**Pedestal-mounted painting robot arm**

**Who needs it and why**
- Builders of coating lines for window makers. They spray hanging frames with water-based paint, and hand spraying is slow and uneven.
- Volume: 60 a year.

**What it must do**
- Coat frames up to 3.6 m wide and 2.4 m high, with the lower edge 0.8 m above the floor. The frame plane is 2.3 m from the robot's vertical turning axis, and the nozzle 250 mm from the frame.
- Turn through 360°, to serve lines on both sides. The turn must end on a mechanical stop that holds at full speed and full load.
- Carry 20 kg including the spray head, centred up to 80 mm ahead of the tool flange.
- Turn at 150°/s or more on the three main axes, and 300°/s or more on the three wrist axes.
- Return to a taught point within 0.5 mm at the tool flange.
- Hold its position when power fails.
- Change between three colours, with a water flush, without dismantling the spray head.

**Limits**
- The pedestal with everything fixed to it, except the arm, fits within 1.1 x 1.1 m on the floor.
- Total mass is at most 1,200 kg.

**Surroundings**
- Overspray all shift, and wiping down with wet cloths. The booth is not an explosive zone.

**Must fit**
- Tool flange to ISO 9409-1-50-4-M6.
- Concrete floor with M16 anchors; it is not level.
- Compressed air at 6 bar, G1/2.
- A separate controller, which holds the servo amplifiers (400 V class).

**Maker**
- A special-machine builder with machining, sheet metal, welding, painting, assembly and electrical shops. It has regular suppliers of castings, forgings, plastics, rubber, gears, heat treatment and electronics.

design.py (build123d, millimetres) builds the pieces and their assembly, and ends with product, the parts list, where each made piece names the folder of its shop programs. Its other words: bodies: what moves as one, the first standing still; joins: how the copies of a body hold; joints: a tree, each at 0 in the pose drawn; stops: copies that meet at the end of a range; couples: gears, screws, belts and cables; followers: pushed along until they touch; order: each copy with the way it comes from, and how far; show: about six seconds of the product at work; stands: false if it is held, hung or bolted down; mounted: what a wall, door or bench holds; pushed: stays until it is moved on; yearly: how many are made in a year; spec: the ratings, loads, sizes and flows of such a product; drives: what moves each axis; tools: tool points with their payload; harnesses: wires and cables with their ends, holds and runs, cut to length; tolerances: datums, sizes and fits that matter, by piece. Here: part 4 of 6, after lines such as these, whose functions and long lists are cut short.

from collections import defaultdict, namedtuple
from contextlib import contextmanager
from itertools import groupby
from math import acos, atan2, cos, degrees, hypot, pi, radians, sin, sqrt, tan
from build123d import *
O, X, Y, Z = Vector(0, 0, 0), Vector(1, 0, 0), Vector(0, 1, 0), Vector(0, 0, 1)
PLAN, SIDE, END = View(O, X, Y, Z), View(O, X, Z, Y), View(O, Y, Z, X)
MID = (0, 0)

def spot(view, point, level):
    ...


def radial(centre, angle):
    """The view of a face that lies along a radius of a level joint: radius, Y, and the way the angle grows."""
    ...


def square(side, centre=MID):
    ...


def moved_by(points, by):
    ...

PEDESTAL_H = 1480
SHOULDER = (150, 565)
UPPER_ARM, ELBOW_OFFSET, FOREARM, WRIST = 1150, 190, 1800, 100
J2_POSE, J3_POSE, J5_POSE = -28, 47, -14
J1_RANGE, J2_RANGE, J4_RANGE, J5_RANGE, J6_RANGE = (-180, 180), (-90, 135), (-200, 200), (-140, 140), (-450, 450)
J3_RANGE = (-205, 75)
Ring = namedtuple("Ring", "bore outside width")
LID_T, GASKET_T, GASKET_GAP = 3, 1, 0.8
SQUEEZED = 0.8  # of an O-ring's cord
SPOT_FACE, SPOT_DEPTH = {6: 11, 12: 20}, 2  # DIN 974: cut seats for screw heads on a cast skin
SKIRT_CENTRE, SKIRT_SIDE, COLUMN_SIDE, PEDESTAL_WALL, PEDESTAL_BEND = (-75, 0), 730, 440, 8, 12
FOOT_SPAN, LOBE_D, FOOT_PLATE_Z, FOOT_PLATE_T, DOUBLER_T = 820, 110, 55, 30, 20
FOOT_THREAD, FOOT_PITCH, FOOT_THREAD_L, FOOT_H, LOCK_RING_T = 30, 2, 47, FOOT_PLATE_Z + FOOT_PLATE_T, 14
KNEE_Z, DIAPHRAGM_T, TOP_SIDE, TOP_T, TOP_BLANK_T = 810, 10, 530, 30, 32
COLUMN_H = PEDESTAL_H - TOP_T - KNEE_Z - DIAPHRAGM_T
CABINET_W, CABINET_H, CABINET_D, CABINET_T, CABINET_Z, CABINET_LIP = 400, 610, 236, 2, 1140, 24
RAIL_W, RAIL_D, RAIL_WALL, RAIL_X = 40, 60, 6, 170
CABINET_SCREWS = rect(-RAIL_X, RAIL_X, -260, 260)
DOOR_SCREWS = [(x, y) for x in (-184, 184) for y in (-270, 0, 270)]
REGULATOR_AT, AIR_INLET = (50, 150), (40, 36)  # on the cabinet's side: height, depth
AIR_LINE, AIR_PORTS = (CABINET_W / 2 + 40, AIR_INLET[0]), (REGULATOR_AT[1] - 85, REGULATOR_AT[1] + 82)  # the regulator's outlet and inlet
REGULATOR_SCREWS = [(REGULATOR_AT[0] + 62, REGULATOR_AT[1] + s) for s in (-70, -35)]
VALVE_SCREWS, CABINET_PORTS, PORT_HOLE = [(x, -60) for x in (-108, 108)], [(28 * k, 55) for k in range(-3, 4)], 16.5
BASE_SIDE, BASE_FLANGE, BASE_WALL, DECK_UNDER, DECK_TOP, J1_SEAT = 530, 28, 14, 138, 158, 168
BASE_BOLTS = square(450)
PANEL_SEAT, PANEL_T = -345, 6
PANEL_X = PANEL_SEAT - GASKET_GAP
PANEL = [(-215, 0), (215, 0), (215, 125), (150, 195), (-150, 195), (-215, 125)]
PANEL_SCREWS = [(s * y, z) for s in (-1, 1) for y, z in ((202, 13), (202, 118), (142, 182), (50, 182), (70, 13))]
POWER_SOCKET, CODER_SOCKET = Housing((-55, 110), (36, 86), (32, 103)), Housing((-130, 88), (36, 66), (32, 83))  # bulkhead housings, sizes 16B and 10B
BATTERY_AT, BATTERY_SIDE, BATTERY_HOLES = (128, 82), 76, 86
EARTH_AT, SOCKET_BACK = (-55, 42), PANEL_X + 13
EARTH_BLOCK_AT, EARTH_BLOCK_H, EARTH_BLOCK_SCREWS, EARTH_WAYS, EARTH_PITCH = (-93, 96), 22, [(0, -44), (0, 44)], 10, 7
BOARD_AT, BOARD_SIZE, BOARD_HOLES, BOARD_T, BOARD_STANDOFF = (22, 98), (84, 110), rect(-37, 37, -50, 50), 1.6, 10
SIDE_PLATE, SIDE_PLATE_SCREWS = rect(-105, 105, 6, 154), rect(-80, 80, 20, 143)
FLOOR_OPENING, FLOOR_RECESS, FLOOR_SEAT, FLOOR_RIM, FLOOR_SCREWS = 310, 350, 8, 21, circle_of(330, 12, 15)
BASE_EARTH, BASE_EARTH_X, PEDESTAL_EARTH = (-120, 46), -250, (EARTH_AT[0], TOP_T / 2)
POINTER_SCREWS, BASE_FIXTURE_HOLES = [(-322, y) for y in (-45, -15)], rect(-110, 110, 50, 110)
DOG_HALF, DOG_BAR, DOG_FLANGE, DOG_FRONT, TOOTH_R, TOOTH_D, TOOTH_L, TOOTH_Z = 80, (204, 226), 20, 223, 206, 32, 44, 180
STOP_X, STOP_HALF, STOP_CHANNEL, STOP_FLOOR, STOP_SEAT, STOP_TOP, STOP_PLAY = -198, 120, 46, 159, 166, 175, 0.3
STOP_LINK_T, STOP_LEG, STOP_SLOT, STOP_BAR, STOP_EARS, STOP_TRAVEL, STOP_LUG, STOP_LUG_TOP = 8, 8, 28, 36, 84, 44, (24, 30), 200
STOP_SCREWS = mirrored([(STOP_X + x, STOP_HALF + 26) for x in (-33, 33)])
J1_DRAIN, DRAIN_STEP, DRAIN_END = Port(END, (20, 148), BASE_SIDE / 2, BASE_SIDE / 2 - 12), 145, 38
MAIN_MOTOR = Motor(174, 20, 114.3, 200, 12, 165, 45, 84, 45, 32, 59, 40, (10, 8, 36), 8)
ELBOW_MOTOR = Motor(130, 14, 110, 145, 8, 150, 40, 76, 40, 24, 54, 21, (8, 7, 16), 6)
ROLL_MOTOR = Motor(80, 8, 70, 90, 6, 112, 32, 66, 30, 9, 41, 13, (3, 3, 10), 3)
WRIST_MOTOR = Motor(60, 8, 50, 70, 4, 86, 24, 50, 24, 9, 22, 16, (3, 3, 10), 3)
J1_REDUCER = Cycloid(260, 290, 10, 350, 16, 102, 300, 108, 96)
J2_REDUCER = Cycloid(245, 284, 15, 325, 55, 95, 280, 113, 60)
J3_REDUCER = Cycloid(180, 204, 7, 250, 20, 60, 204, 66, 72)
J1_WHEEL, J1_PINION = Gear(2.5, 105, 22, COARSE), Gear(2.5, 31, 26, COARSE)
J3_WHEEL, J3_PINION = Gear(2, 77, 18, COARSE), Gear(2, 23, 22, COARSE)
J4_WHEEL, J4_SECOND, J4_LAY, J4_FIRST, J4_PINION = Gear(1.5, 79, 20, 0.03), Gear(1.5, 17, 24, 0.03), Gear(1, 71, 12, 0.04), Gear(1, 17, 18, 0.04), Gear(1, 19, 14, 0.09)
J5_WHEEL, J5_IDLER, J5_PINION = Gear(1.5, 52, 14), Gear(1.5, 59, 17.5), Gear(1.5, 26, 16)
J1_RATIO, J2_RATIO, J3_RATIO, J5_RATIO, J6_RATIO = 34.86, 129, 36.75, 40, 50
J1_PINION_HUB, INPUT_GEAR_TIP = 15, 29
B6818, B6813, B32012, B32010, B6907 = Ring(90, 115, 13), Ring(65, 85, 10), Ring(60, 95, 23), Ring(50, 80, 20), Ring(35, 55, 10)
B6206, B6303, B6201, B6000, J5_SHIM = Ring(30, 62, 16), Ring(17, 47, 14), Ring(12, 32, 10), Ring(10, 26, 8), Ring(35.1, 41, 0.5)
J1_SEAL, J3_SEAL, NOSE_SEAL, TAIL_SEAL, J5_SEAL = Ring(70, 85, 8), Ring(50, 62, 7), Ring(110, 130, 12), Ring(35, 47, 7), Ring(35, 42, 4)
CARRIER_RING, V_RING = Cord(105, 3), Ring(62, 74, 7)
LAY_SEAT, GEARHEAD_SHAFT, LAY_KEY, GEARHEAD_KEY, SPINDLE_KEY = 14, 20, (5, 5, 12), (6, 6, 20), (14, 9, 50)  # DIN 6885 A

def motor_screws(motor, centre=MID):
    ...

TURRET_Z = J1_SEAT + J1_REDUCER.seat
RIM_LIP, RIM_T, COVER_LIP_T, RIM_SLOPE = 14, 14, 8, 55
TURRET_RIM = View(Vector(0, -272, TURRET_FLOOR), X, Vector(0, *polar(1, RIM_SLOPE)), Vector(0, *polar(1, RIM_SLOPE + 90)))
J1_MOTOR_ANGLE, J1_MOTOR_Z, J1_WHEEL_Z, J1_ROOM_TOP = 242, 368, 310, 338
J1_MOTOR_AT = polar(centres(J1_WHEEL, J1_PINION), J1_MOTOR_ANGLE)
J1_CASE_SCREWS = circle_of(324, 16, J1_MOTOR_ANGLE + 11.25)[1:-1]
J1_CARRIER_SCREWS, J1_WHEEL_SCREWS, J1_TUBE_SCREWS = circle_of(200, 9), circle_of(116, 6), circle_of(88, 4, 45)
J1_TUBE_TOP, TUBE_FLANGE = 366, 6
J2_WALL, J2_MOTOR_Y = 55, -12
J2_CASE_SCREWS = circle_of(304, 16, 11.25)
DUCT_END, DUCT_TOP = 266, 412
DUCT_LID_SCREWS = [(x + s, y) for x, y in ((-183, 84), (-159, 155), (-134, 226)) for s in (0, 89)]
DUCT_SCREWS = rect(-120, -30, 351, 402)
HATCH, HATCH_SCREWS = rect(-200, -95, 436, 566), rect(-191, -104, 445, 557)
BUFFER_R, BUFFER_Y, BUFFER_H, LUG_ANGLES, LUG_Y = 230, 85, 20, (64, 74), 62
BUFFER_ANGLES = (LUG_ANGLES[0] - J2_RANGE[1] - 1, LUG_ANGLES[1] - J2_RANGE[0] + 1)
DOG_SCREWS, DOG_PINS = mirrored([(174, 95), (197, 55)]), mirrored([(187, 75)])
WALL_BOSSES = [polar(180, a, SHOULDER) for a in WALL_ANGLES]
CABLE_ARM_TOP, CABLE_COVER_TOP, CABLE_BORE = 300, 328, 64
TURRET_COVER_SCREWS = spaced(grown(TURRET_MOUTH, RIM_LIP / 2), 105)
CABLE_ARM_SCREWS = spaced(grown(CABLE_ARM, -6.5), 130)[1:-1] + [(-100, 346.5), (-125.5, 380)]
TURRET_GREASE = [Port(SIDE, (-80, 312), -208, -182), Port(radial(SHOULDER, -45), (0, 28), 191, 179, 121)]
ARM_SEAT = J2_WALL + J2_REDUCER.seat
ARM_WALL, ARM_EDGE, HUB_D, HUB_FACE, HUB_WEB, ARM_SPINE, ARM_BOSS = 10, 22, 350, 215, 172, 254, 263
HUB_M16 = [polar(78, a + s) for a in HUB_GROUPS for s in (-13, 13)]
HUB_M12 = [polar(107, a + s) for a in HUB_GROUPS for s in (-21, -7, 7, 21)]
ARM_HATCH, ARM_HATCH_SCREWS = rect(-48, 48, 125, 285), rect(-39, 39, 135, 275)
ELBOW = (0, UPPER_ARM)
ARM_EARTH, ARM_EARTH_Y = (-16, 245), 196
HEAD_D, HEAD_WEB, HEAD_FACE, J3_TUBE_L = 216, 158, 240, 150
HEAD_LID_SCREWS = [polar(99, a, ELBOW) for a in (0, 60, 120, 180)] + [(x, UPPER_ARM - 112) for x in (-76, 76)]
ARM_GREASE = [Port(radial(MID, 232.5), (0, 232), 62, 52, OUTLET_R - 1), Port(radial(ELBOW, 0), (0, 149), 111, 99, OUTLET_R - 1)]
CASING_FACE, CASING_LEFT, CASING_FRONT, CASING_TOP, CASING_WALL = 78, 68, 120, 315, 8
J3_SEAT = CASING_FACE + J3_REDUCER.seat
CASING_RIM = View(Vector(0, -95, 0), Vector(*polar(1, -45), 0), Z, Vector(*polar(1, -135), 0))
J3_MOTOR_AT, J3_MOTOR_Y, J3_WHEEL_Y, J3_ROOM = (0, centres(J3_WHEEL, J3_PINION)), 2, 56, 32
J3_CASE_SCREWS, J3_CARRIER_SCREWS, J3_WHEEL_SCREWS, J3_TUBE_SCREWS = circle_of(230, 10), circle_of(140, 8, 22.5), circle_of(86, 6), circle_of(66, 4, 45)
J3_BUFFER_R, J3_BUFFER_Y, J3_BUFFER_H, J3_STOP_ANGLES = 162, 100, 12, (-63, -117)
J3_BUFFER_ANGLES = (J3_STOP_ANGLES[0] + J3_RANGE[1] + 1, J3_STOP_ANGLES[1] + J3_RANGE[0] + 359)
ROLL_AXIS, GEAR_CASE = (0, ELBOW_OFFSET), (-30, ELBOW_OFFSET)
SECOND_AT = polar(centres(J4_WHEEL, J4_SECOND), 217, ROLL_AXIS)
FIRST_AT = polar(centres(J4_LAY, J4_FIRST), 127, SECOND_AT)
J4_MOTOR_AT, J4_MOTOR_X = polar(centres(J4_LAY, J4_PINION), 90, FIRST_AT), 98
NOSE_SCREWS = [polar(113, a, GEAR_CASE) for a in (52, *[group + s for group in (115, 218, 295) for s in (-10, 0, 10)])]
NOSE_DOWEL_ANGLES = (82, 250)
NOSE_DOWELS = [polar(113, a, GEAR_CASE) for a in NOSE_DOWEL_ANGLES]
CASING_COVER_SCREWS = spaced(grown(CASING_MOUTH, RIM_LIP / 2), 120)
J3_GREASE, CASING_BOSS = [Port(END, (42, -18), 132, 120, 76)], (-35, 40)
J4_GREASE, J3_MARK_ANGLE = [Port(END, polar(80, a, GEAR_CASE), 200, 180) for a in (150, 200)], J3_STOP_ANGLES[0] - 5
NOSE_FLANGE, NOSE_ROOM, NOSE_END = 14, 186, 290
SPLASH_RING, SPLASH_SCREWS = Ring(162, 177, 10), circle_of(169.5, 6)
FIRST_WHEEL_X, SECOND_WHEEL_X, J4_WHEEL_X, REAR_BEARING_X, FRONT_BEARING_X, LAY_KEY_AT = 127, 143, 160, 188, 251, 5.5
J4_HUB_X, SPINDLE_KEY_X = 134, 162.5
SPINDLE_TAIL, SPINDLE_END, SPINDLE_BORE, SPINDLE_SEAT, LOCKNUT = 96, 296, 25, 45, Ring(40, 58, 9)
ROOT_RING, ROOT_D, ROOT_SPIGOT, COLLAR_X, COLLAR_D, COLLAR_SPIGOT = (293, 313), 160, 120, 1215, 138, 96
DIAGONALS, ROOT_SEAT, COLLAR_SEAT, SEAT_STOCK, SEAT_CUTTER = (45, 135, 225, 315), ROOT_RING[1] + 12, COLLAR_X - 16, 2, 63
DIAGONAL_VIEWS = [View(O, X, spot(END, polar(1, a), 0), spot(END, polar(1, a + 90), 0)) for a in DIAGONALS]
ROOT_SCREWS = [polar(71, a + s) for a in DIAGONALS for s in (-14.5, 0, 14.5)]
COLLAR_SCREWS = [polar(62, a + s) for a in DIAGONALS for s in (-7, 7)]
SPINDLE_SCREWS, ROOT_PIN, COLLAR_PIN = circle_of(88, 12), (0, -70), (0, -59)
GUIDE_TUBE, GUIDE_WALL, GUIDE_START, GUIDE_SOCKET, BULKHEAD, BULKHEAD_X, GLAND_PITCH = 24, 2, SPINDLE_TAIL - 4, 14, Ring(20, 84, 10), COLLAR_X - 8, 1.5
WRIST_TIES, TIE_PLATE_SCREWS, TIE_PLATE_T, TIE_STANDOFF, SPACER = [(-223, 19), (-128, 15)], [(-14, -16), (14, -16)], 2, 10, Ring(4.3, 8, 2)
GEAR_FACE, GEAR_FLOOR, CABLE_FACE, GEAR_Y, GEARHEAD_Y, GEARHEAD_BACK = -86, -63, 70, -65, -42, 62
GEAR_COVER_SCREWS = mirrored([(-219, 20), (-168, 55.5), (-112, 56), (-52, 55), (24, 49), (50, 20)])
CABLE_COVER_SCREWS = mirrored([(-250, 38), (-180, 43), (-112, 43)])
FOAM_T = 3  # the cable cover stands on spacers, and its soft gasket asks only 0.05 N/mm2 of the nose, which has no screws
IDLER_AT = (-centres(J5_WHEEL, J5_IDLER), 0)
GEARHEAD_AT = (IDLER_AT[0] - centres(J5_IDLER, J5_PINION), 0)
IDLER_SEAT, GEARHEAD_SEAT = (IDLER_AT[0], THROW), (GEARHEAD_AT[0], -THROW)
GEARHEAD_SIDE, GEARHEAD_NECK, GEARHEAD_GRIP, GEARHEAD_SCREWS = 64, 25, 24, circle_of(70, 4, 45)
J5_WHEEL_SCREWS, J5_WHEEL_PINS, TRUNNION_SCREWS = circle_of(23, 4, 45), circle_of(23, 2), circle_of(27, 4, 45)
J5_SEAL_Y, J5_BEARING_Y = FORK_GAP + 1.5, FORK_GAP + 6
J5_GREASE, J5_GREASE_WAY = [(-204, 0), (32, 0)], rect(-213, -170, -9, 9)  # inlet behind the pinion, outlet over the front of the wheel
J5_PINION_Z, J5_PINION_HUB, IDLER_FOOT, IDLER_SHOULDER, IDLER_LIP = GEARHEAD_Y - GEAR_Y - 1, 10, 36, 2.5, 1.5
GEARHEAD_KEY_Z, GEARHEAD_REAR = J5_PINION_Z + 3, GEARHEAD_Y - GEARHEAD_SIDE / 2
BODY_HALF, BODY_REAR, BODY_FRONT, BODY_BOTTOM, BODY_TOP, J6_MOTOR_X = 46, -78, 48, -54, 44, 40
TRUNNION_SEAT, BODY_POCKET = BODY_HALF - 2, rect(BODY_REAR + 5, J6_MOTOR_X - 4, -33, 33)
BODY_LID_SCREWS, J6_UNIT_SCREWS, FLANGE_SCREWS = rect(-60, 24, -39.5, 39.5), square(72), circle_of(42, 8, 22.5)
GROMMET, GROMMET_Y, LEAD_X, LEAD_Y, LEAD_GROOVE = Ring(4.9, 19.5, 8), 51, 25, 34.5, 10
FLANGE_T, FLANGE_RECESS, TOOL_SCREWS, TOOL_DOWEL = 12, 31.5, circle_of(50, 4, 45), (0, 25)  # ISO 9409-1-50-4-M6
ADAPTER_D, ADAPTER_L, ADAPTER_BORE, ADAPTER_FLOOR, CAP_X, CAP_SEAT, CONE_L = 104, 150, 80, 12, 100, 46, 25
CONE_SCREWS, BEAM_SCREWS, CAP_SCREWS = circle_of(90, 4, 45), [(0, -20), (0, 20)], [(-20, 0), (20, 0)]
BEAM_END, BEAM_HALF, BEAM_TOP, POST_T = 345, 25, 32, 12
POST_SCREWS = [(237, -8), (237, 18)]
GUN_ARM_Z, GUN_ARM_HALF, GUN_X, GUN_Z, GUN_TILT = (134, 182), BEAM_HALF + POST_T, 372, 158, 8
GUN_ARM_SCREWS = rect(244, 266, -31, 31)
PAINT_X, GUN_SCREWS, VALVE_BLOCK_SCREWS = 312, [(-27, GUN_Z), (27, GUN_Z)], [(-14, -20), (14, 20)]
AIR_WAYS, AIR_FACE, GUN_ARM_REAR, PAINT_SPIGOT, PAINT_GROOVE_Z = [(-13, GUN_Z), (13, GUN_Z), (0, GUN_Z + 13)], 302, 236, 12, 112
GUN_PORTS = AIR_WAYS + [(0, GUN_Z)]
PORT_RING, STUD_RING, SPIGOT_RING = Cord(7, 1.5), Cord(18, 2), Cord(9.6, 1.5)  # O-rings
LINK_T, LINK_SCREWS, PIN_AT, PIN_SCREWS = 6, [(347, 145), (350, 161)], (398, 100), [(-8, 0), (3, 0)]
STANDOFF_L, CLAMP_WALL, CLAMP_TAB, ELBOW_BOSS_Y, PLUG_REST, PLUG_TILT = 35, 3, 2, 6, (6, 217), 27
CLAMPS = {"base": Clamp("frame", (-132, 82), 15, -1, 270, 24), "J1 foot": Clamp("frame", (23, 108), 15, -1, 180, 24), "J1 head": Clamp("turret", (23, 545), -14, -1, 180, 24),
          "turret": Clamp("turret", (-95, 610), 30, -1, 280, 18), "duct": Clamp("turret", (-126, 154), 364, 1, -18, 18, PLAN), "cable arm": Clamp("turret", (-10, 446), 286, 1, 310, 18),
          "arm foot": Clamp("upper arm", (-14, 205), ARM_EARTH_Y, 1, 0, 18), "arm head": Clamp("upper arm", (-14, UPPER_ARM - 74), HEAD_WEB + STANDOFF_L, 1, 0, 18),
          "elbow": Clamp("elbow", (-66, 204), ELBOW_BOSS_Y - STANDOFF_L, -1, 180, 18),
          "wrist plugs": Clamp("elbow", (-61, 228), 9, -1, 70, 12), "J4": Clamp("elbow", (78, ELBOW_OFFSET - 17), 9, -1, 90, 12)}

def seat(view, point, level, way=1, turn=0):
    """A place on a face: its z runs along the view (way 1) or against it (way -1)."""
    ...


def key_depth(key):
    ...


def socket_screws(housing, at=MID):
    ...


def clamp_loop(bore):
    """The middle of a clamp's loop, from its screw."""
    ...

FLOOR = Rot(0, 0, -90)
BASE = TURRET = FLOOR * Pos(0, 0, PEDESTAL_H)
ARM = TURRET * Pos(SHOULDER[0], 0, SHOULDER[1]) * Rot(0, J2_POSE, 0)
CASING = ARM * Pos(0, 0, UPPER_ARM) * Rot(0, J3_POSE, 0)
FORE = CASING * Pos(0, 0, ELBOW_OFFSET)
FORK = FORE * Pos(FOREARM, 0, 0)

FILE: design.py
HAND = FORK * Rot(0, J5_POSE, 0)
TOOL = HAND * Pos(WRIST, 0, 0)
CABINETS = [FLOOR * Location(Plane(out * (COLUMN_SIDE / 2 + RAIL_D) + Z * CABINET_Z, x_dir=Z.cross(out), z_dir=out)) for out in (-X, Y)]

PLACES, BODIES, JOINS, JOINTS, COUPLES, DRIVES, MOTORS = defaultdict(list), defaultdict(list), [], [], [], [], {}
FRAMES, HOLDS = {"frame": BASE, "turret": TURRET, "upper arm": ARM, "elbow": CASING}, {}


def point(frame, *p):
    return [round(v, 4) for v in (frame * Pos(Vector(*p))).position]


def heading(frame, way):
    return [round(v, 7) for v in (frame * Pos(way)).position - frame.position]


def copy_of(piece, body, place):
    PLACES[piece].append(place)
    BODIES[body].append(f"{piece}-{len(PLACES[piece])}")
    return BODIES[body][-1]


def join(kind, first, *others):
    JOINS.extend([first, other, kind] for other in others)


def hinge(name, on, moves, place, travel=None, pose=0):
    JOINTS.append({"name": name, "type": "hinge", "on": on, "moves": moves, "at": point(place, O), "axis": heading(place, Z)})
    if travel:
        JOINTS[-1]["range"] = [a - pose for a in travel]


def shaft(name, on, place, drive, ratio, between, **more):
    """A shaft on its own hinge, geared to another."""
    hinge(name, on, name, place)
    COUPLES.append({"follows": name, "drive": drive, "ratio": ratio, "between": between, **more})


def meshing(first, at, turn, second, to):
    """How far the second gear is turned so that its teeth lie in the gaps of the first."""
    line = degrees(atan2(to[1] - at[1], to[0] - at[0]))
    return (line + 180 + (180 - (turn - line) * first.teeth) / second.teeth) % (360 / second.teeth)


class Bench:
    """The steps in which a group is put together. Each piece comes along a direction of its own place."""

    def __init__(self, name=None):
        self.name, self.steps = name, []

    def put(self, copies, place, way=Z, travel=120, **more):
        self.steps.append({"put": copies, **(more or {"from": heading(place, way), "travel": travel})} if self.steps else {"put": copies})
        return copies

    def fit(self, piece, body, place, way=Z, travel=120):
        return self.put([copy_of(piece, body, place)], place, way, travel)[0]

    def screw(self, piece, body, frame, view, points, level, way=1, travel=None):
        piece = f"Cap screw {piece}" if piece[0] == "M" and piece[1].isdigit() else piece
        travel = travel or int(piece.removesuffix(LOCKED).rpartition("x")[2]) + 2
        return self.put([copy_of(piece, body, frame * seat(view, p, level, way)) for p in points], frame, view.w * way, travel)

    def flange(self, piece, points, level, way):
        """The screws of one of the forearm's flanges are laid in from the side, group by group."""
        count = len(points) // len(DIAGONALS)
        for k, view in enumerate(DIAGONAL_VIEWS):
            group = [copy_of(piece, "forearm", FORE * seat(END, p, level, way)) for p in points[k * count:(k + 1) * count]]
            self.put(group, FORE, path=[heading(FORE, X * way * 32), heading(FORE, view.v * 60)])

    def mount(self, group, place, way=Z, travel=150, **more):
        self.steps.append({"group": group.name, "steps": group.steps})
        self.put([f"@{group.name}"], place, way, travel, **more)

    def bearing(self, size, inner_body, outer_body, place, way=Z, travel=120):
        return self.put([copy_of(f"Bearing {size} inner ring", inner_body, place), copy_of(f"Bearing {size} outer ring", outer_body, place)], place, way, travel)

    def key(self, key, body, place, shaft_d, z):
        return self.fit("Key {}x{}x{}".format(*key), body, place * Pos(shaft_d / 2 - key_depth(key), 0, z), X, 12)

    def plug(self, ports, body, frame):
        for view, at, mouth, floor, _ in ports:
            self.screw("Grease plug", body, frame, view, [at], mouth, 1 if mouth > floor else -1, 30)

    def clamp(self, name, standoff=False):
        """A harness clamp with its screw; it is one of the harness's holds."""
        body, at, level, way, turn, bore, view = CLAMPS[name]
        place = FRAMES[body] * seat(view, at, level, way, turn)
        if standoff:
            self.fit("Clamp standoff", body, place * Pos(0, 0, -STANDOFF_L))
        HOLDS[name] = {"by": self.fit(f"Cable clamp {bore}", body, place), "at": point(place, clamp_loop(bore)), "along": heading(place, Y)}
        self.screw("M6x12", body, place, PLAN, [MID], CLAMP_TAB)

    def earth(self, body, frame, view, at, level, way=1):
        self.screw("Earth lock washer", body, frame, view, [at], level, way, 80)
        self.screw("Earth screw M6x16", body, frame, view, [at], level + way * LOCK_WASHER.width, way, 80)

    def pinion(self, piece, width, body, place, shoulder, size):
        """A keyed pinion, held against its shoulder by a washer and an end screw."""
        pinion, washer = self.fit(piece, body, place * Pos(0, 0, shoulder)), END_WASHERS[size]
        self.fit(f"End washer M{size}", body, place * Pos(0, 0, shoulder + width))
        self.screw({8: "M8x20", 6: "M6x16", 5: "Button screw M5x10", 3: "M3x8"}[size] + LOCKED, body, place, PLAN, [MID], shoulder + width + washer.width)
        return pinion


def servo(axis, kind, m, body, place, rotor_place, rated, peak, speed):
    """A motor with its key, ready for its pinion. Torques in N m and speed in degrees a second are those at the joint."""
    bench = Bench(f"{axis} motor")
    stator, brake, encoder = [copy_of(f"{kind} motor {part}", body, place) for part in ("stator", "brake", "encoder")]
    rotor = copy_of(f"{kind} motor rotor", f"{axis} rotor", rotor_place)
    bench.put([stator, rotor, brake, encoder], place)
    bench.key(m.key, f"{axis} rotor", rotor_place, m.shaft, m.reach - m.seat / 2)
    DRIVES.append({"joint": axis, "by": [stator, rotor], "rated": rated, "peak": peak, "speed": speed, "brake": True})
    MOTORS[axis] = (m, place, stator, encoder)
    return bench


# Screws that turn with a gear come coated with thread lock; the other screws in the arm get a drop of it as they go in.
# Cap screws are of grade 12.9. Motor flanges on grease rooms, the elbow nose, the cable arm and the forearm's flanges are bedded in flange sealant
BUTTON, LOCKED = "Button screw M4x10", ", thread lock"
LOCK_WASHER, IDLER_WASHER = Ring(6.4, 11, 0.7), Ring(5.3, 35, 1.5)
END_WASHERS = {8: Ring(8.4, 40, 3), 6: Ring(6.4, 30, 2), 5: Ring(5.3, 25, 1.5), 3: Ring(3.2, 12, 1)}
line = Bench()


def build_pedestal():
    under = FLOOR * Pos(*SKIRT_CENTRE, 0)
    plate = line.fit("Foot plate", "frame", under * Pos(0, 0, FOOT_PLATE_Z))
    doubler = line.fit("Doubler", "frame", under * Pos(0, 0, FOOT_PLATE_Z - DOUBLER_T), -Z, 30)
    skirt = [line.fit("Front skirt", "frame", FLOOR), line.fit("Rear skirt", "frame", FLOOR, Y, 800)]
    diaphragm = line.fit("Diaphragm", "frame", FLOOR * Pos(0, 0, KNEE_Z))
    column = [line.fit("Column half", "frame", FLOOR * Pos(0, 0, KNEE_Z + DIAPHRAGM_T) * Rot(0, 0, turn), Z, COLUMN_H) for turn in (0, 180)]
    top = line.fit("Top plate", "frame", FLOOR * Pos(0, 0, PEDESTAL_H - TOP_T))
    for seam in ((plate, doubler, *skirt), (diaphragm, *skirt, *column), (top, *column), skirt, column):
        join("weld", *seam)  # MAG fillet welds
    join("weld", column[1], *[line.fit("Cabinet rail", "frame", place * Pos(x, 0)) for place in CABINETS for x in (-RAIL_X, RAIL_X)])
    for k, at in enumerate(square(FOOT_SPAN)):
        foot = Bench(f"foot {k + 1}")
        foot.fit("Levelling foot", "frame", under * Pos(*at))
        foot.fit("Lock ring", "frame", under * Pos(*at, FOOT_PLATE_Z - LOCK_RING_T))
        line.mount(foot, FLOOR, -Z, 60)


def cabinet_ports(place):
    """The socket, five outlets, and the air link, which lies nearest to the other cabinet."""
    return CABINET_PORTS[::-1] if place is CABINETS[0] else CABINET_PORTS


def build_cabinets():
    for place, piece in zip(CABINETS, ("Air cabinet shell", "Cabinet shell")):
        box, air = Bench(piece.lower()), piece != "Cabinet shell"
        shell = box.fit(piece, "frame", place)
        for view, points, level in [(PLAN, DOOR_SCREWS, CABINET_D - CABINET_T), (PLAN, VALVE_SCREWS, 0)] + [(END, REGULATOR_SCREWS, CABINET_W / 2 - CABINET_T)] * air:
            join("press", shell, *box.screw("Clinch nut M4", "frame", place, view, points, level, -1, 10))
        ends = [box.fit(name, "frame", place * Pos(0, s * (CABINET_H - CABINET_T) / 2), Y * s) for name, s in (("Cabinet floor", -1), ("Cabinet top", 1))]
        join("weld", shell, *ends)  # TIG corner welds
        for part, at in zip(["Valve socket"] + ["Air bulkhead"] * 6, cabinet_ports(place)):
            box.fit(part, "frame", place * seat(SIDE, at, CABINET_T - CABINET_H / 2), Z, 40)
            box.screw("Bulkhead nut", "frame", place, SIDE, [at], -CABINET_H / 2, -1, 20)
        if air:
            box.fit("Air elbow", "frame", place * seat(END, AIR_INLET, CABINET_W / 2))
            box.screw("Bulkhead nut", "frame", place, END, [AIR_INLET], CABINET_W / 2 - CABINET_T, -1, 50)
        line.mount(box, place)
        line.screw("M6x12", "frame", place, PLAN, CABINET_SCREWS, CABINET_T)
        line.fit("Air valve terminal" if air else "Valve terminal", "frame", place * Pos(0, VALVE_SCREWS[0][1], CABINET_T), Z, 250)
        line.screw(BUTTON, "frame", place, PLAN, VALVE_SCREWS, CABINET_T + LID_T)
        if air:
            regulator = Bench("regulator")
            regulator.fit("Air regulator", "frame", place)
            regulator.fit("Stem adapter", "frame", place * seat(PLAN, AIR_LINE, AIR_PORTS[0], -1))
            line.mount(regulator, place, path=[heading(place, Z * 20), heading(place, X * 80)])  # the stem plugs into the elbow
            line.screw(BUTTON, "frame", place, END, REGULATOR_SCREWS, CABINET_W / 2 + LID_T)
        line.fit("Cabinet door", "frame", place * Pos(0, 0, CABINET_D))
        line.screw(BUTTON, "frame", place, PLAN, DOOR_SCREWS, CABINET_D + CABINET_T)


def cycloid(axis, r, place, carrier_place, case_body, carrier_body):
    bench = Bench(f"{axis} reducer")
    parts = bench.put([copy_of(f"{axis} reducer case", case_body, place), copy_of(f"{axis} reducer carrier", carrier_body, carrier_place)], place)
    bench.fit(f"{axis} O-ring", case_body, place * Pos(0, 0, r.seat + 3))
    return bench, parts


def centre_gear(axis, reducer, place, wheel_at, screw, screws, bearing, bearing_at, housing, housing_body):
    """The gear stands on the press's anvil to take its bearing, and then drops into its reducer.
    The bearing's outer ring slides in up to its shoulder, and a medium retaining compound keeps it there: the gear hangs on it, clear of the carrier."""
    body = f"{axis} centre gear"
    bench = Bench(body)
    sleeve, wheel = bench.fit(f"{axis} reducer centre gear", body, place), bench.fit(f"{axis} wheel", body, wheel_at)
    bench.screw(screw + LOCKED, body, wheel_at, PLAN, screws, 10)
    inner, outer = bench.bearing(bearing, body, housing_body, bearing_at)
    join("press", sleeve, inner)
    join("glue", housing, outer)
    reducer.mount(bench, place)
    return sleeve, wheel


def carrier_seal(bench, body, place):
    """It closes the grease room at the carrier's face, inside the bolt circle."""
    bench.fit("Carrier O-ring", body, place * Pos(0, 0, -SQUEEZED * CARRIER_RING.cord / 2), Z, 20)


def sealed_tube(axis, body, place, length):
    bench = Bench(f"{axis} tube")
    tube = bench.fit(f"{axis} cable tube", body, place)
    join("press", tube, *[bench.fit(f"{axis} tube guard", body, place * seat(PLAN, MID, z, way)) for z, way in ((-TUBE_FLANGE, -1), (length, 1))])
    bench.fit(f"{axis} tube O-ring", body, place * Pos(0, 0, 1.4), Z, 240)
    return bench


def build_j1():
    swivel, place = Bench("swivel"), TURRET * Pos(0, 0, J1_SEAT)
    turret = swivel.fit("Turret", "turret", TURRET)
    seal = swivel.fit("J1 lip seal", "turret", TURRET * seat(PLAN, MID, J1_ROOM_TOP + B6818.width + 1 + J1_SEAL.width, -1))
    reducer, (case, carrier) = cycloid("J1", J1_REDUCER, place, place, "turret", "frame")
    sleeve, wheel = centre_gear("J1", reducer, place, TURRET * Pos(0, 0, J1_WHEEL_Z), "M8x20", J1_WHEEL_SCREWS, 6818, TURRET * Pos(0, 0, J1_ROOM_TOP), turret, "turret")
    swivel.mount(reducer, TURRET, -Z)
    swivel.screw("M12x60", "turret", TURRET, PLAN, J1_CASE_SCREWS, TURRET_Z - 40, -1)
    join("press", turret, *swivel.screw("Spring pin 12x36", "turret", TURRET, PLAN, DOG_PINS, TURRET_Z + 18, -1))  # they take the blow
    swivel.fit("Stop dog", "turret", TURRET, -Z)
    swivel.screw("M12x40", "turret", TURRET, PLAN, DOG_SCREWS, TURRET_Z - DOG_FLANGE + SPOT_DEPTH, -1)
    base = Bench("base")
    join("press", base.fit("Base", "frame", BASE), *base.screw("Blanking plug", "frame", BASE, END, BASE_FIXTURE_HOLES, BASE_SIDE / 2, 1, 20))
    base.fit("Stop slider", "J1 stop", BASE, Y, 240)  # from the channel's end
    base.fit("Stop link", "frame", BASE)
    base.screw("Button screw M4x16", "frame", BASE, PLAN, STOP_SCREWS, STOP_SEAT + STOP_LINK_T)
    base.earth("frame", BASE, END, BASE_EARTH, BASE_EARTH_X, -1)
    base.plug([J1_DRAIN], "frame", BASE)
    carrier_seal(base, "frame", place)
    swivel.mount(base, BASE, -Z)
    swivel.screw("M16x50", "frame", BASE, PLAN, J1_CARRIER_SCREWS, DECK_UNDER, -1)
    swivel.mount(sealed_tube("J1", "frame", BASE * Pos(0, 0, DECK_UNDER), J1_TUBE_TOP - DECK_UNDER), BASE, -Z, 380)
    swivel.screw("M6x16", "frame", BASE, PLAN, J1_TUBE_SCREWS, DECK_UNDER - TUBE_FLANGE, -1)
    floor, under = Bench("base floor"), BASE * Pos(0, 0, -GASKET_GAP)
    join("weld", floor.fit("Base floor", "frame", under), floor.fit("Clamp bracket", "frame", BASE))  # spot welds
    floor.clamp("base")
    floor.clamp("J1 foot")
    swivel.fit("Base floor gasket", "frame", BASE, -Z, 20)
    swivel.mount(floor, BASE, -Z)
    swivel.screw(BUTTON, "frame", under, PLAN, FLOOR_SCREWS, FLOOR_SEAT - LID_T, -1)
    line.mount(swivel, BASE)
    for bolt in BASE_BOLTS:
        line.screw("Washer M20", "frame", BASE, PLAN, [bolt], BASE_FLANGE, 1, 60)
        line.screw("M20x60", "frame", BASE, PLAN, [bolt], BASE_FLANGE + 3)
    line.earth("frame", BASE * Pos(0, 0, -TOP_T), END, PEDESTAL_EARTH, -TOP_SIDE / 2, -1)
    for name in ("J1 head", "turret", "duct"):
        line.clamp(name)
    at, turn = TURRET * seat(PLAN, J1_MOTOR_AT, J1_MOTOR_Z, -1, 90), meshing(J1_WHEEL, MID, 0, J1_PINION, J1_MOTOR_AT)
    rotor = TURRET * seat(PLAN, J1_MOTOR_AT, J1_MOTOR_Z, -1, turn)
    motor = servo("J1", "Main", MAIN_MOTOR, "turret", at, rotor, 1960, 4900, 175)
    pinion = motor.pinion("J1 pinion", J1_PINION.width, "J1 rotor", rotor, MAIN_MOTOR.reach - MAIN_MOTOR.seat + J1_PINION_HUB, 8)
    line.mount(motor, TURRET, path=[heading(TURRET, Z * 74), heading(TURRET, TURRET_RIM.w * 400)])
    for corner in motor_screws(MAIN_MOTOR):
        line.screw("M12x35", "turret", at, PLAN, [corner], -MAIN_MOTOR.flange, -1, 190)
    join("press", turret, seal)
    hinge("J1", "frame", "turret", place * Pos(0, 0, 59), J1_RANGE)
    JOINTS.append({"name": "J1 stop", "type": "slide", "on": "frame", "moves": "J1 stop", "at": point(BASE, STOP_X, 0, STOP_SEAT), "axis": heading(BASE, Y), "range": [-STOP_TRAVEL, STOP_TRAVEL]})
    shaft("J1 centre gear", "turret", TURRET * Pos(0, 0, J1_WHEEL_Z), "J1", J1_RATIO, [sleeve, carrier], unit=True)
    shaft("J1 rotor", "turret", TURRET * seat(PLAN, J1_MOTOR_AT, J1_MOTOR_Z), "J1 centre gear", -J1_WHEEL.teeth / J1_PINION.teeth, [pinion, wheel])


def build_j2():
    place, at = TURRET * seat(SIDE, SHOULDER, ARM_SEAT, -1), TURRET * seat(SIDE, SHOULDER, J2_MOTOR_Y, 1, -90)
    reducer, (case, carrier) = cycloid("J2", J2_REDUCER, place, ARM * seat(SIDE, MID, ARM_SEAT, -1), "turret", "upper arm")
    for angle, way in zip(BUFFER_ANGLES, (-1, 1)):
        line.screw("J2 buffer", "turret", TURRET, radial(SHOULDER, angle), [(BUFFER_R, BUFFER_Y)], way * BUFFER_H, -way, 40)
    line.mount(reducer, TURRET, Y)
    line.screw("M12x60", "turret", place, PLAN, J2_CASE_SCREWS, J2_REDUCER.flange_z, -1)
    motor = servo("J2", "Main", MAIN_MOTOR, "turret", at, TURRET * seat(SIDE, SHOULDER, J2_MOTOR_Y), 3100, 7800, 175)
    gear = motor.fit("J2 reducer input gear", "J2 rotor", place, -Z)
    motor.screw("M8x90" + LOCKED, "J2 rotor", place, PLAN, [MID], INPUT_GEAR_TIP, -1)  # it draws the gear onto the shaft's shoulder
    line.mount(motor, TURRET, -Y, 380)
    line.screw("M12x35", "turret", at, PLAN, motor_screws(MAIN_MOTOR), -MAIN_MOTOR.flange, -1)
    line.plug(TURRET_GREASE, "turret", TURRET)
    join("press", "Turret-1", *line.screw("Boss cap", "turret", TURRET, SIDE, WALL_BOSSES[2:], -4, -1, 20))
    arm = Bench("upper arm")
    arm.fit("Upper arm", "upper arm", ARM)
    arm.plug(ARM_GREASE, "upper arm", ARM)
    for centre, level in ((MID, ARM_SEAT), (ELBOW, J3_SEAT)):
        carrier_seal(arm, "upper arm", ARM * seat(SIDE, centre, level, -1))
    line.mount(arm, ARM, Y, 200)
    line.screw("M16x50", "upper arm", ARM, SIDE, HUB_M16, HUB_WEB)
    line.screw("M12x40", "upper arm", ARM, SIDE, HUB_M12, HUB_WEB)
    duct = Bench("cable arm")
    join("press", duct.fit("Cable arm", "turret", TURRET), duct.fit("Cable bush", "turret", TURRET * seat(SIDE, SHOULDER, DUCT_END + 10, -1)))
    duct.fit("J2 V-ring", "turret", TURRET * seat(SIDE, SHOULDER, DUCT_END - 2, -1))
    duct.clamp("cable arm")
    line.mount(duct, TURRET, Y)
    line.screw("M6x20", "turret", TURRET, SIDE, DUCT_SCREWS, DUCT_END + 8)
    hinge("J2", "turret", "upper arm", TURRET * seat(SIDE, SHOULDER, ARM_SEAT - 64), J2_RANGE, J2_POSE)
    shaft("J2 rotor", "turret", at, "J2", J2_RATIO, [gear, carrier], unit=True)


def build_j4_gearbox(elbow, casing):
    nose, spindle_at = Bench("J4 gearbox"), CASING * seat(END, ROLL_AXIS, 0)
    housing = nose.fit("Elbow nose", "elbow", CASING)
    front = nose.bearing(32012, "forearm", "elbow", spindle_at * Pos(0, 0, FRONT_BEARING_X))
    seal = nose.fit("J4 lip seal", "elbow", CASING * seat(END, ROLL_AXIS, NOSE_END, -1), -Z)
    spindle = nose.fit("J4 spindle", "forearm", spindle_at, Z, 220)
    nose.fit("J4 cone spacer", "forearm", spindle_at * Pos(0, 0, REAR_BEARING_X + B32010.width), -Z, 170)
    rear = nose.bearing(32010, "forearm", "elbow", spindle_at * Pos(0, 0, REAR_BEARING_X), -Z)
    nose.key(SPINDLE_KEY, "forearm", spindle_at, SPINDLE_SEAT, SPINDLE_KEY_X)
    wheel = nose.fit("J4 wheel", "forearm", spindle_at * Pos(0, 0, J4_WHEEL_X), -Z)
    nose.fit("J4 locknut", "forearm", spindle_at * Pos(0, 0, J4_HUB_X - LOCKNUT.width), -Z)
    join("press", housing, front[1], rear[1], seal)
    join("press", spindle, front[0], rear[0], wheel)
    join("press", casing, elbow.fit("J4 tail seal", "elbow", spindle_at * Pos(0, 0, CASING_FRONT - TAIL_SEAL.width)))
    for pin, at in zip(("Dowel 6x16", "Diamond pin 6x16"), NOSE_DOWELS):
        join("press", casing, elbow.fit(pin, "elbow", CASING * seat(END, at, CASING_FRONT - 8, 1, sum(NOSE_DOWEL_ANGLES) / 2), Z, 20))
    hinge("J4", "elbow", "forearm", spindle_at * Pos(0, 0, 232), J4_RANGE)
    drive, gear, at, turn = "J4", J4_WHEEL, ROLL_AXIS, 0
    for name, pinion, to, wheel_x, sizes, rear_width in (("J4 second shaft", J4_SECOND, SECOND_AT, SECOND_WHEEL_X, (6303, 6201), B6201.width),
                                                         ("J4 first shaft", J4_FIRST, FIRST_AT, FIRST_WHEEL_X, (6000, 6000), B6000.width)):
        turn = meshing(gear, at, turn, pinion, to)
        lay, place = Bench(name), CASING * seat(END, to, 0, 1, turn)
        ahead = nose.bearing(sizes[0], name, "elbow", place * Pos(0, 0, NOSE_ROOM), -Z)
        behind = elbow.bearing(sizes[1], name, "elbow", place * Pos(0, 0, CASING_FRONT - rear_width))
        arbor = lay.fit(name, name, place)
        lay.key(LAY_KEY, name, place, LAY_SEAT, wheel_x + LAY_KEY_AT)
        shaft(name, "elbow", place * Pos(0, 0, wheel_x), drive, -gear.teeth / pinion.teeth, [arbor, wheel])
        wheel = lay.fit("J4 lay wheel", name, place * Pos(0, 0, wheel_x), -Z)
        nose.steps.insert(2, nose.steps.pop())  # its bearing goes in before the wheels cover the seat
        nose.mount(lay, place, -Z)
        join("press", arbor, wheel)
        join("glue", arbor, ahead[0], behind[0])
        join("press", housing, ahead[1])
        join("press", casing, behind[1])
        drive, gear, at = name, J4_LAY, to
    place, rotor = CASING * seat(END, J4_MOTOR_AT, J4_MOTOR_X, 1, 180), CASING * seat(END, J4_MOTOR_AT, J4_MOTOR_X, 1, meshing(gear, at, turn, J4_PINION, J4_MOTOR_AT))
    motor = servo("J4", "Roll", ROLL_MOTOR, "elbow", place, rotor, 110, 260, 350)
    pinion = motor.pinion("J4 pinion", J4_PINION.width, "J4 rotor", rotor, ROLL_MOTOR.reach - ROLL_MOTOR.seat, 3)
    shaft("J4 rotor", "elbow", place, drive, -gear.teeth / J4_PINION.teeth, [pinion, wheel])
    elbow.mount(nose, CASING, X)
    elbow.screw("Washer screw M8x30", "elbow", CASING, END, NOSE_SCREWS, CASING_FRONT + NOSE_FLANGE)
    elbow.plug(J4_GREASE, "elbow", CASING)
    elbow.mount(motor, CASING, -X, 300)
    elbow.screw("M6x20", "elbow", place, PLAN, motor_screws(ROLL_MOTOR), -ROLL_MOTOR.flange, -1)
    elbow.fit("Splash ring", "elbow", spindle_at * Pos(0, 0, NOSE_END))
    elbow.screw("M3x16", "elbow", spindle_at, PLAN, SPLASH_SCREWS, NOSE_END + SPLASH_RING.width)
    elbow.fit("Root ring", "forearm", spindle_at)
    elbow.screw("M8x25", "forearm", spindle_at, PLAN, SPINDLE_SCREWS, ROOT_RING[1] - 4)


def build_elbow():
    elbow, place = Bench("elbow"), CASING * seat(SIDE, MID, J3_SEAT, -1)
    hinge("J3", "upper arm", "elbow", CASING * seat(SIDE, MID, J3_SEAT - 36), J3_RANGE, J3_POSE)
    casing = elbow.fit("Elbow casing", "elbow", CASING)
    seal = elbow.fit("J3 lip seal", "elbow", CASING * seat(SIDE, MID, J3_ROOM - B6813.width - 1 - J3_SEAL.width))
    reducer, (case, carrier) = cycloid("J3", J3_REDUCER, place, ARM * seat(SIDE, ELBOW, J3_SEAT, -1), "elbow", "upper arm")
    sleeve, wheel = centre_gear("J3", reducer, place, CASING * seat(SIDE, MID, J3_WHEEL_Y, -1), "M6x20", J3_WHEEL_SCREWS, 6813, CASING * seat(SIDE, MID, J3_ROOM, -1), casing, "elbow")
    for angle, way in zip(J3_BUFFER_ANGLES, (1, -1)):
        elbow.screw("J3 buffer", "elbow", CASING, radial(MID, angle), [(J3_BUFFER_R, J3_BUFFER_Y)], way * J3_BUFFER_H, -way, 14)
    elbow.mount(reducer, CASING, Y)
    elbow.screw("M10x60", "elbow", place, PLAN, J3_CASE_SCREWS, J3_REDUCER.flange_z, -1)
    elbow.clamp("J4")
    build_j4_gearbox(elbow, casing)
    at, rotor = CASING * seat(SIDE, J3_MOTOR_AT, J3_MOTOR_Y, 1, -90), CASING * seat(SIDE, J3_MOTOR_AT, J3_MOTOR_Y, 1, meshing(J3_WHEEL, MID, 0, J3_PINION, J3_MOTOR_AT))
    motor = servo("J3", "Elbow", ELBOW_MOTOR, "elbow", at, rotor, 1170, 2940, 180)
    pinion = motor.pinion("J3 pinion", J3_PINION.width, "J3 rotor", rotor, ELBOW_MOTOR.reach - ELBOW_MOTOR.seat, 6)
    elbow.mount(motor, CASING, -Y, 320)
    elbow.screw("M8x30", "elbow", at, PLAN, motor_screws(ELBOW_MOTOR), -ELBOW_MOTOR.flange, -1)
    elbow.plug(J3_GREASE, "elbow", CASING)
    elbow.clamp("elbow", standoff=True)
    elbow.clamp("wrist plugs")
    line.mount(elbow, CASING, -Y)
    line.screw("M12x40", "upper arm", ARM, SIDE, moved_by(J3_CARRIER_SCREWS, ELBOW), HEAD_WEB)
    line.mount(sealed_tube("J3", "upper arm", ARM * seat(SIDE, ELBOW, HEAD_WEB, -1), J3_TUBE_L), ARM, Y, 250)
    line.screw("M6x16", "upper arm", ARM, SIDE, moved_by(J3_TUBE_SCREWS, ELBOW), HEAD_WEB + TUBE_FLANGE)
    line.clamp("arm foot")
    line.clamp("arm head", standoff=True)
    join("press", casing, seal)
    shaft("J3 centre gear", "elbow", CASING * seat(SIDE, MID, J3_WHEEL_Y), "J3", J3_RATIO, [sleeve, carrier], unit=True)
    shaft("J3 rotor", "elbow", at, "J3 centre gear", -J3_WHEEL.teeth / J3_PINION.teeth, [pinion, wheel])


def build_j6(wrist):
    """The motor's leads are threaded out through the trunnion first, and drawn after as the drive slides in."""
    at = HAND * seat(END, MID, J6_MOTOR_X)
    motor = servo("J6", "Hand", WRIST_MOTOR, "wrist", at, at, 25, 56, 600)
    generator = motor.pinion("J6 wave generator", WRIST_MOTOR.seat + 1, "J6 rotor", at, WRIST_MOTOR.reach - WRIST_MOTOR.seat, 3)
    case, flexspline = motor.put([copy_of("J6 reducer case", "wrist", at), copy_of("J6 flexspline", "flange", at)], at)
    motor.screw("M4x16", "wrist", at, PLAN, motor_screws(WRIST_MOTOR), -WRIST_MOTOR.flange, -1)
    wrist.mount(motor, HAND, X)
    wrist.screw("M5x20", "wrist", HAND, END, J6_UNIT_SCREWS, BODY_FRONT + 12)
    join("press", "Trunnion-1", wrist.fit("Lead grommet", "wrist", HAND * seat(SIDE, MID, GROMMET_Y)))
    wrist.fit("Tool flange", "flange", TOOL * seat(END, MID, 0))
    wrist.screw("M4x16", "flange", TOOL, END, FLANGE_SCREWS, -4.5)
    hinge("J6", "wrist", "flange", at * Pos(0, 0, 35), J6_RANGE)
    shaft("J6 rotor", "wrist", at, "J6", -J6_RATIO, [generator, flexspline], unit=True)

def build_wrist():
    wrist, head_at = Bench("wrist"), FORK * seat(SIDE, GEARHEAD_AT, GEARHEAD_Y, -1)
    hinge("J5", "forearm", "wrist", FORK * seat(SIDE, MID, 0), J5_RANGE, J5_POSE)
    idler_turn = meshing(J5_WHEEL, MID, -J5_POSE, J5_IDLER, IDLER_AT)
    output_at = FORK * seat(SIDE, GEARHEAD_AT, GEARHEAD_Y, -1, meshing(J5_IDLER, IDLER_AT, idler_turn, J5_PINION, GEARHEAD_AT))
    at, pin_at = FORK * seat(END, MID, GEARHEAD_AT[0] - GEARHEAD_BACK), FORK * seat(SIDE, IDLER_SEAT, GEAR_FLOOR, -1)
    idler_at = FORK * seat(SIDE, IDLER_AT, GEAR_FLOOR - IDLER_SHOULDER, -1, idler_turn)
    head, gearhead, idler = wrist.fit("Wrist head", "forearm", FORK), Bench("J5 gearhead"), Bench("J5 idler")
    case, output, sleeve = gearhead.put([copy_of("J5 gearhead case", "forearm", head_at), copy_of("J5 gearhead output", "J5 pinion", output_at), copy_of("J5 gearhead input", "J5 rotor", at)], at)
    gearhead.key(GEARHEAD_KEY, "J5 pinion", output_at, GEARHEAD_SHAFT, GEARHEAD_KEY_Z)
    pinion = gearhead.pinion("J5 pinion", J5_PINION.width, "J5 pinion", output_at, J5_PINION_Z, 5)
    join("press", head, *[wrist.fit("J5 lip seal", "forearm", FORK * seat(SIDE, MID, s * J5_SEAL_Y, s)) for s in (-1, 1)])
    right, left = [wrist.bearing(6907, "wrist", "forearm", FORK * seat(SIDE, MID, s * J5_BEARING_Y, s)) for s in (-1, 1)]
    pin = wrist.fit("Idler pin", "forearm", pin_at)
    wrist.put([copy_of("Tilting body", "wrist", HAND)], FORK, X, 180)
    pinned = Bench("J5 wheel")
    wheel = pinned.fit("J5 wheel", "wrist", HAND * seat(SIDE, MID, 0, -1))
    join("press", wheel, *pinned.screw("Spring pin 6x16", "wrist", HAND, SIDE, J5_WHEEL_PINS, -TRUNNION_SEAT - 8))  # they carry the torque
    wrist.mount(pinned, HAND, -Y)
    wrist.screw("M5x35", "wrist", HAND, SIDE, J5_WHEEL_SCREWS, -TRUNNION_SEAT - 26, -1)
    wrist.fit("J5 shim", "wrist", HAND * seat(SIDE, MID, J5_BEARING_Y + B6907.width))  # peeled until the bearings have no end play
    trunnion = wrist.fit("Trunnion", "wrist", HAND * seat(SIDE, MID, 0))
    wrist.screw("M4x30", "wrist", HAND, SIDE, TRUNNION_SCREWS, J5_BEARING_Y + B6907.width + J5_SHIM.width + 2)
    gear = idler.fit("J5 idler", "J5 idler", idler_at * Pos(0, 0, -IDLER_LIP))
    inner, outer = idler.bearing(6206, "forearm", "J5 idler", idler_at)
    bush = idler.fit("Idler eccentric", "forearm", FORK * seat(SIDE, IDLER_AT, GEAR_FLOOR - IDLER_SHOULDER, -1, 90))
    join("glue", pin, bush)
    wrist.mount(idler, pin_at)
    wrist.fit("Idler washer", "forearm", pin_at * Pos(0, 0, IDLER_SHOULDER + B6206.width))
    wrist.screw("Button screw M5x10" + LOCKED, "forearm", pin_at, PLAN, [MID], IDLER_SHOULDER + B6206.width + IDLER_WASHER.width)
    # The idler is set against the wheel first. The pinion is then set against the idler: its eccentric is turned from the gear side, and its screws are pulled tight from the cable side.
    join("glue", head, wrist.fit("Gearhead eccentric", "forearm", FORK * seat(SIDE, GEARHEAD_SEAT, GEARHEAD_Y, -1, 90), -Z, 150))
    wrist.mount(gearhead, FORK, Y, 180)
    wrist.screw("M5x35", "forearm", head_at, PLAN, GEARHEAD_SCREWS, -GEARHEAD_GRIP, -1, 130)
    wrist.mount(servo("J5", "Wrist", WRIST_MOTOR, "forearm", at, at, 60, 130, 360), FORK, -X, 420)
    wrist.screw("M4x16", "forearm", at, PLAN, motor_screws(WRIST_MOTOR), -WRIST_MOTOR.flange, -1)
    ties, back = moved_by(TIE_PLATE_SCREWS, GEARHEAD_AT), GEARHEAD_SIDE / 2
    wrist.screw("Tie standoff", "forearm", FORK, SIDE, ties, back, 1, 60)
    wrist.fit("Tie plate", "forearm", FORK, Y, 60)
    wrist.screw("Button screw M4x8", "forearm", FORK, SIDE, ties, back + TIE_STANDOFF + TIE_PLATE_T, 1, 60)
    build_j6(wrist)
    tube, guide = Bench("forearm tube"), Bench("guide")
    join("press", tube.fit("Forearm", "forearm", FORE), *tube.screw("Spring pin 6x16", "forearm", FORE, END, [ROOT_PIN], ROOT_RING[1] + 8, -1),
         *tube.screw("Spring pin 6x16", "forearm", FORE, END, [COLLAR_PIN], COLLAR_X - 8))  # they clock the flanges
    line.mount(tube, FORE, X)
    line.flange("Washer screw M8x30", ROOT_SCREWS, ROOT_SEAT, 1)  # 30 N m
    join("press", guide.fit("Forearm bulkhead", "forearm", FORE * seat(END, MID, BULKHEAD_X)), guide.fit("Guide tube", "forearm", FORE, -X), "Forearm-1")
    line.mount(guide, FORE, X, COLLAR_X)
    line.fit("Cable gland", "forearm", FORE * seat(END, MID, BULKHEAD_X + BULKHEAD.width))
    line.mount(wrist, FORK, X)
    line.flange("Washer screw M6x30", COLLAR_SCREWS, COLLAR_SEAT, -1)  # 12 N m
    join("press", head, right[1], left[1], pin)
    join("press", gear, outer)
    join("press", bush, inner)
    join("glue", wheel, right[0])  # the seals lie behind these rings, so the trunnions slide in, in retaining compound
    join("glue", trunnion, left[0])
    shaft("J5 idler", "forearm", FORK * seat(SIDE, IDLER_AT, GEAR_Y - 7), "J5", -J5_WHEEL.teeth / J5_IDLER.teeth, [gear, wheel])
    shaft("J5 pinion", "forearm", FORK * seat(SIDE, GEARHEAD_AT, GEARHEAD_Y), "J5 idler", -J5_IDLER.teeth / J5_PINION.teeth, [pinion, gear])
    shaft("J5 rotor", "forearm", at, "J5 pinion", J5_RATIO, [sleeve, output], unit=True)


def build_panel():
    panel, outside = Bench("connector panel"), PANEL_X - PANEL_T
    panel.fit("Connector panel", "frame", BASE)
    for piece, at, screws in (("Power socket", POWER_SOCKET.at, socket_screws(POWER_SOCKET)), ("Coder socket", CODER_SOCKET.at, socket_screws(CODER_SOCKET)),
                              ("Battery box", BATTERY_AT, square(BATTERY_HOLES))):
        place = BASE * seat(END, at, outside, -1)
        panel.fit(piece, "frame", place)
        panel.screw(BUTTON, "frame", place, PLAN, screws, 4)
    panel.fit("Earth block", "frame", BASE * seat(END, EARTH_BLOCK_AT, PANEL_X))
    panel.screw(BUTTON, "frame", BASE, END, moved_by(EARTH_BLOCK_SCREWS, EARTH_BLOCK_AT), PANEL_X + 4)
    panel.screw("Board standoff", "frame", BASE, END, moved_by(BOARD_HOLES, BOARD_AT), PANEL_X, 1, 20)
    panel.fit("Coder board", "frame", BASE * seat(END, BOARD_AT, PANEL_X + BOARD_STANDOFF))
    panel.screw("M3x8", "frame", BASE, END, moved_by(BOARD_HOLES, BOARD_AT), PANEL_X + BOARD_STANDOFF + BOARD_T)
    panel.earth("frame", BASE, END, EARTH_AT, PANEL_X)
    panel.screw("Earth lock washer", "frame", BASE, END, [EARTH_AT], outside, -1, 20)  # the screw's end takes the pedestal's bond
    panel.screw("Earth nut M6", "frame", BASE, END, [EARTH_AT], outside - LOCK_WASHER.width, -1, 20)
    line.fit("Panel gasket", "frame", BASE, -X, 20)
    line.mount(panel, BASE, -X)
    line.screw("M6x16", "frame", BASE, END, PANEL_SCREWS, outside, -1)


def ported_gear_cover(place):
    cover = Bench("gear cover")
    join("press", cover.fit("Gear cover", "forearm", place), *cover.screw("Clinch nut M6", "forearm", place, SIDE, J5_GREASE, GEAR_FACE, 1, 10))
    cover.screw("Seal screw M6x8", "forearm", place, SIDE, J5_GREASE, GEAR_FACE - LID_T, -1)
    return cover


def close_covers():
    line.earth("upper arm", ARM, SIDE, ARM_EARTH, ARM_EARTH_Y)
    for piece, body, frame, view, screws, level, way, size in (
            ("Base side plate", "frame", BASE, SIDE, SIDE_PLATE_SCREWS, BASE_SIDE / 2 + LID_T, 1, "M6x12"),
            ("Base side plate", "frame", BASE * Rot(0, 0, 180), SIDE, SIDE_PLATE_SCREWS, BASE_SIDE / 2 + LID_T, 1, "M6x12"),
            ("Zero pointer", "frame", BASE, PLAN, POINTER_SCREWS, PANEL[3][1] + LID_T, 1, "M6x12"),
            ("Duct lid", "turret", TURRET, PLAN, DUCT_LID_SCREWS, DUCT_TOP + LID_T, 1, "M6x12"),
            ("Turret hatch", "turret", TURRET, SIDE, HATCH_SCREWS, J2_WALL + LID_T, 1, "M6x12"),
            ("Cable arm cover", "turret", TURRET, SIDE, CABLE_ARM_SCREWS, CABLE_ARM_TOP + 6, 1, "M4x16"),
            ("Arm hatch", "upper arm", ARM, SIDE, ARM_HATCH_SCREWS, ARM_SPINE + LID_T, 1, "M6x12"),
            ("Arm head lid", "upper arm", ARM, SIDE, HEAD_LID_SCREWS, HEAD_FACE + LID_T, 1, "M6x12"),
            ("Turret cover", "turret", TURRET * seat(TURRET_RIM, MID, 0), PLAN, TURRET_COVER_SCREWS, COVER_LIP_T - SPOT_DEPTH, 1, "M6x20"),
            ("Elbow cover", "elbow", CASING * seat(CASING_RIM, MID, 0), PLAN, CASING_COVER_SCREWS, COVER_LIP_T - SPOT_DEPTH, 1, "M6x20"),
            ("Gear cover", "forearm", FORK, SIDE, GEAR_COVER_SCREWS, GEAR_FACE - LID_T, -1, BUTTON),
            ("Wrist cable cover", "forearm", FORK, SIDE, CABLE_COVER_SCREWS, CABLE_FACE + 8, 1, "M4x16"),
            ("Body lid", "wrist", HAND, PLAN, BODY_LID_SCREWS, BODY_BOTTOM - LID_T, -1, BUTTON)):
        travel = 250 if piece in ("Turret cover", "Elbow cover") else 20
        if piece == "Wrist cable cover":
            line.fit(f"{piece} gasket", body, frame * Pos(0, (SPACER.width - FOAM_T) / 2), Y, travel)
            line.screw("Spacer washer", body, frame, view, screws, CABLE_FACE, 1, travel)
            frame = frame * Pos(0, SPACER.width)
        elif piece != "Zero pointer":
            line.fit(f"{piece} gasket", body, frame, view.w * way, travel)
            frame = frame * Pos(view.w * way * GASKET_GAP)
        if piece == "Gear cover":
            line.mount(ported_gear_cover(frame), frame, -Y, travel)
        else:
            line.fit(piece, body, frame, view.w * way, travel)
        line.screw(size, body, frame, view, screws, level, way)


def build_spray_head():
    head, axis, stack = Bench("spray head"), TOOL * seat(END, MID, 0), TOOL * Pos(PAINT_X, 0, BEAM_TOP)
    join("press", "Tool flange-1", *line.screw("Diamond pin 6x16", "flange", TOOL, END, [TOOL_DOWEL], -8))
    line.fit("Tool adapter", "flange", axis)
    line.screw("M6x20", "flange", TOOL, END, TOOL_SCREWS, ADAPTER_FLOOR)
    cap = TOOL * seat(SIDE, (CAP_X, 0), -CAP_SEAT, -1)
    line.fit("Adapter cap", "flange", cap)
    line.screw("M4x16", "flange", cap, PLAN, CAP_SCREWS, 8)
    head.fit("Tool beam", "flange", TOOL)
    head.fit("Adapter cone", "flange", axis * Pos(0, 0, ADAPTER_L), -Z)
    head.screw("M8x30", "flange", TOOL, END, BEAM_SCREWS, ADAPTER_L + CONE_L - 14, -1)
    line.mount(head, TOOL, X)
    line.screw("M5x20", "flange", TOOL, END, CONE_SCREWS, ADAPTER_L + 8)
    line.fit("Regulator O-ring", "flange", stack * Pos(0, 0, -SQUEEZED * STUD_RING.cord / 2))
    line.put([copy_of(f"Paint regulator {part}", "flange", stack) for part in ("body", "valve", "handle", "bonnet", "head", "knob")], stack)
    line.fit("Spigot O-ring", "flange", stack * Pos(0, 0, PAINT_GROOVE_Z), Z, 20)
    line.screw("Port O-ring", "flange", TOOL, END, [MID], BEAM_END - SQUEEZED * PORT_RING.cord / 2, 1, 20)
    line.fit("Colour valve block", "flange", TOOL, X)
    line.screw("M6x25", "flange", TOOL, END, VALVE_BLOCK_SCREWS, BEAM_END + 14, 1, 130)
    for s in (-1, 1):
        line.fit("Gun post", "flange", TOOL * Pos(0, s * (BEAM_HALF + POST_T / 2)), Y * s)
        line.screw("M6x25", "flange", TOOL, SIDE, POST_SCREWS, s * GUN_ARM_HALF, s)
    line.fit("Gun arm", "flange", TOOL)
    line.screw("M5x35", "flange", TOOL, PLAN, GUN_ARM_SCREWS, GUN_ARM_Z[0] + 25)
    line.screw("Air fitting", "flange", TOOL, END, AIR_WAYS, AIR_FACE, -1, 80)
    line.screw("Port O-ring", "flange", TOOL, END, GUN_PORTS, GUN_X - SQUEEZED * PORT_RING.cord / 2, 1, 20)
    line.fit("Spray gun", "flange", TOOL, X)
    line.screw("M6x20", "flange", TOOL, END, GUN_SCREWS, GUN_X + 9)
    line.fit("Pin link", "flange", TOOL, -Y)
    line.screw("M4x16", "flange", TOOL, SIDE, LINK_SCREWS, -GUN_ARM_HALF - LINK_T, -1)
    line.fit("Teach pin", "flange", TOOL * seat(END, (6 - GUN_ARM_HALF, PIN_AT[1]), PIN_AT[0]))
    line.screw("M4x16", "flange", TOOL, SIDE, moved_by(PIN_SCREWS, PIN_AT), -GUN_ARM_HALF - LINK_T, -1)


for stage in (build_pedestal, build_j1, build_j2, build_elbow, build_wrist, build_panel, close_covers, build_spray_head, build_cabinets):
    stage()


# ---- Wiring. The controller stands in a cabinet of its own; its cables end at the two sockets in the base.
# Rail      source                          load                          way
# 400 V AC  six servo amplifiers, which     J1 10 A, J2 15 A, J3 7 A,     power socket, arm harness, each motor's power plug (U, V, W, PE)
#           limit and fuse the current      J4 2 A, J5 and J6 1 A
# 90 V DC   brake outputs                   six brakes, 0.3 A each        the same plugs; the stop circuit drops amplifiers and brakes together
# 5 V DC    servo card                      six pulse coders, 0.1 A each  coder socket, coder board (fuse F1), a screened cable to each coder
# 6 V DC    four D cells in the base        the coders' turn counters     coder board (fuse F2, diode D2), the same cables
# 24 V DC   paint controller, with its bus  two valve terminals, 0.3 A    the valve socket of each cabinet
# Earth: the power socket's leading PE contact feeds the earth block, and this each motor, the panel, the base and the upper arm; a strap bonds the pedestal.
# Phase, earth and brake wires lie together, so all are insulated for 600 V. The wrist's harness parts from the arm's at two plugs in the elbow.
# Power and coder never share a plug. Each coder screen has its own pin, and is earthed through the board's plated holes and standoffs.
CODER_HEADERS = [(x, y) for y in (26, 8, -10) for x in (-14, 14)]
J6_POWER_PLUG, J6_CODER_PLUG = (-176, 50, 27.5), (-174, 50, 13.5)
ELBOW_PLUGS, ELBOW_POWER_PLUG, ELBOW_CODER_PLUG = CASING * Pos(spot(SIDE, PLUG_REST, 0)) * Rot(0, PLUG_TILT, 0), (0, 0, -10), (0, 4, 14)
# The contacts of U, V, W, PE and the brake. An M23 power insert has 1, 2, PE, 4, 5, 6; an M12 one has 1 to 5 and PE.
PLAIN_PINS = (1, 2, 3, 4, 5, 6)
POWER_PINS = {"M23 6": (1, 2, 6, "PE", 4, 5), "M12 power 6": (1, 2, 3, "PE", 4, 5)}
MOTOR_WIRES = {1: (2.5, 10), 2: (4, 15), 3: (1.5, 7), 4: (0.5, 2), 5: (0.5, 1), 6: (0.5, 1)}  # mm2, A


def coder_nets(axis):
    return ["+5V", "GND", "BACKUP", f"SD{axis}A", f"SD{axis}B", "GND", "SCREEN"]


def controller_nets():
    return ["VIN", "GND", "GND", "SCREEN"] + [net for axis in MOTOR_WIRES for net in coder_nets(axis)[3:5]]


def end(on, by, frame, at, out, row=None, **more):
    return {"on": on, "by": by, "at": point(frame, at), "out": heading(frame, out), **({"row": heading(frame, row)} if row else {}), **more}
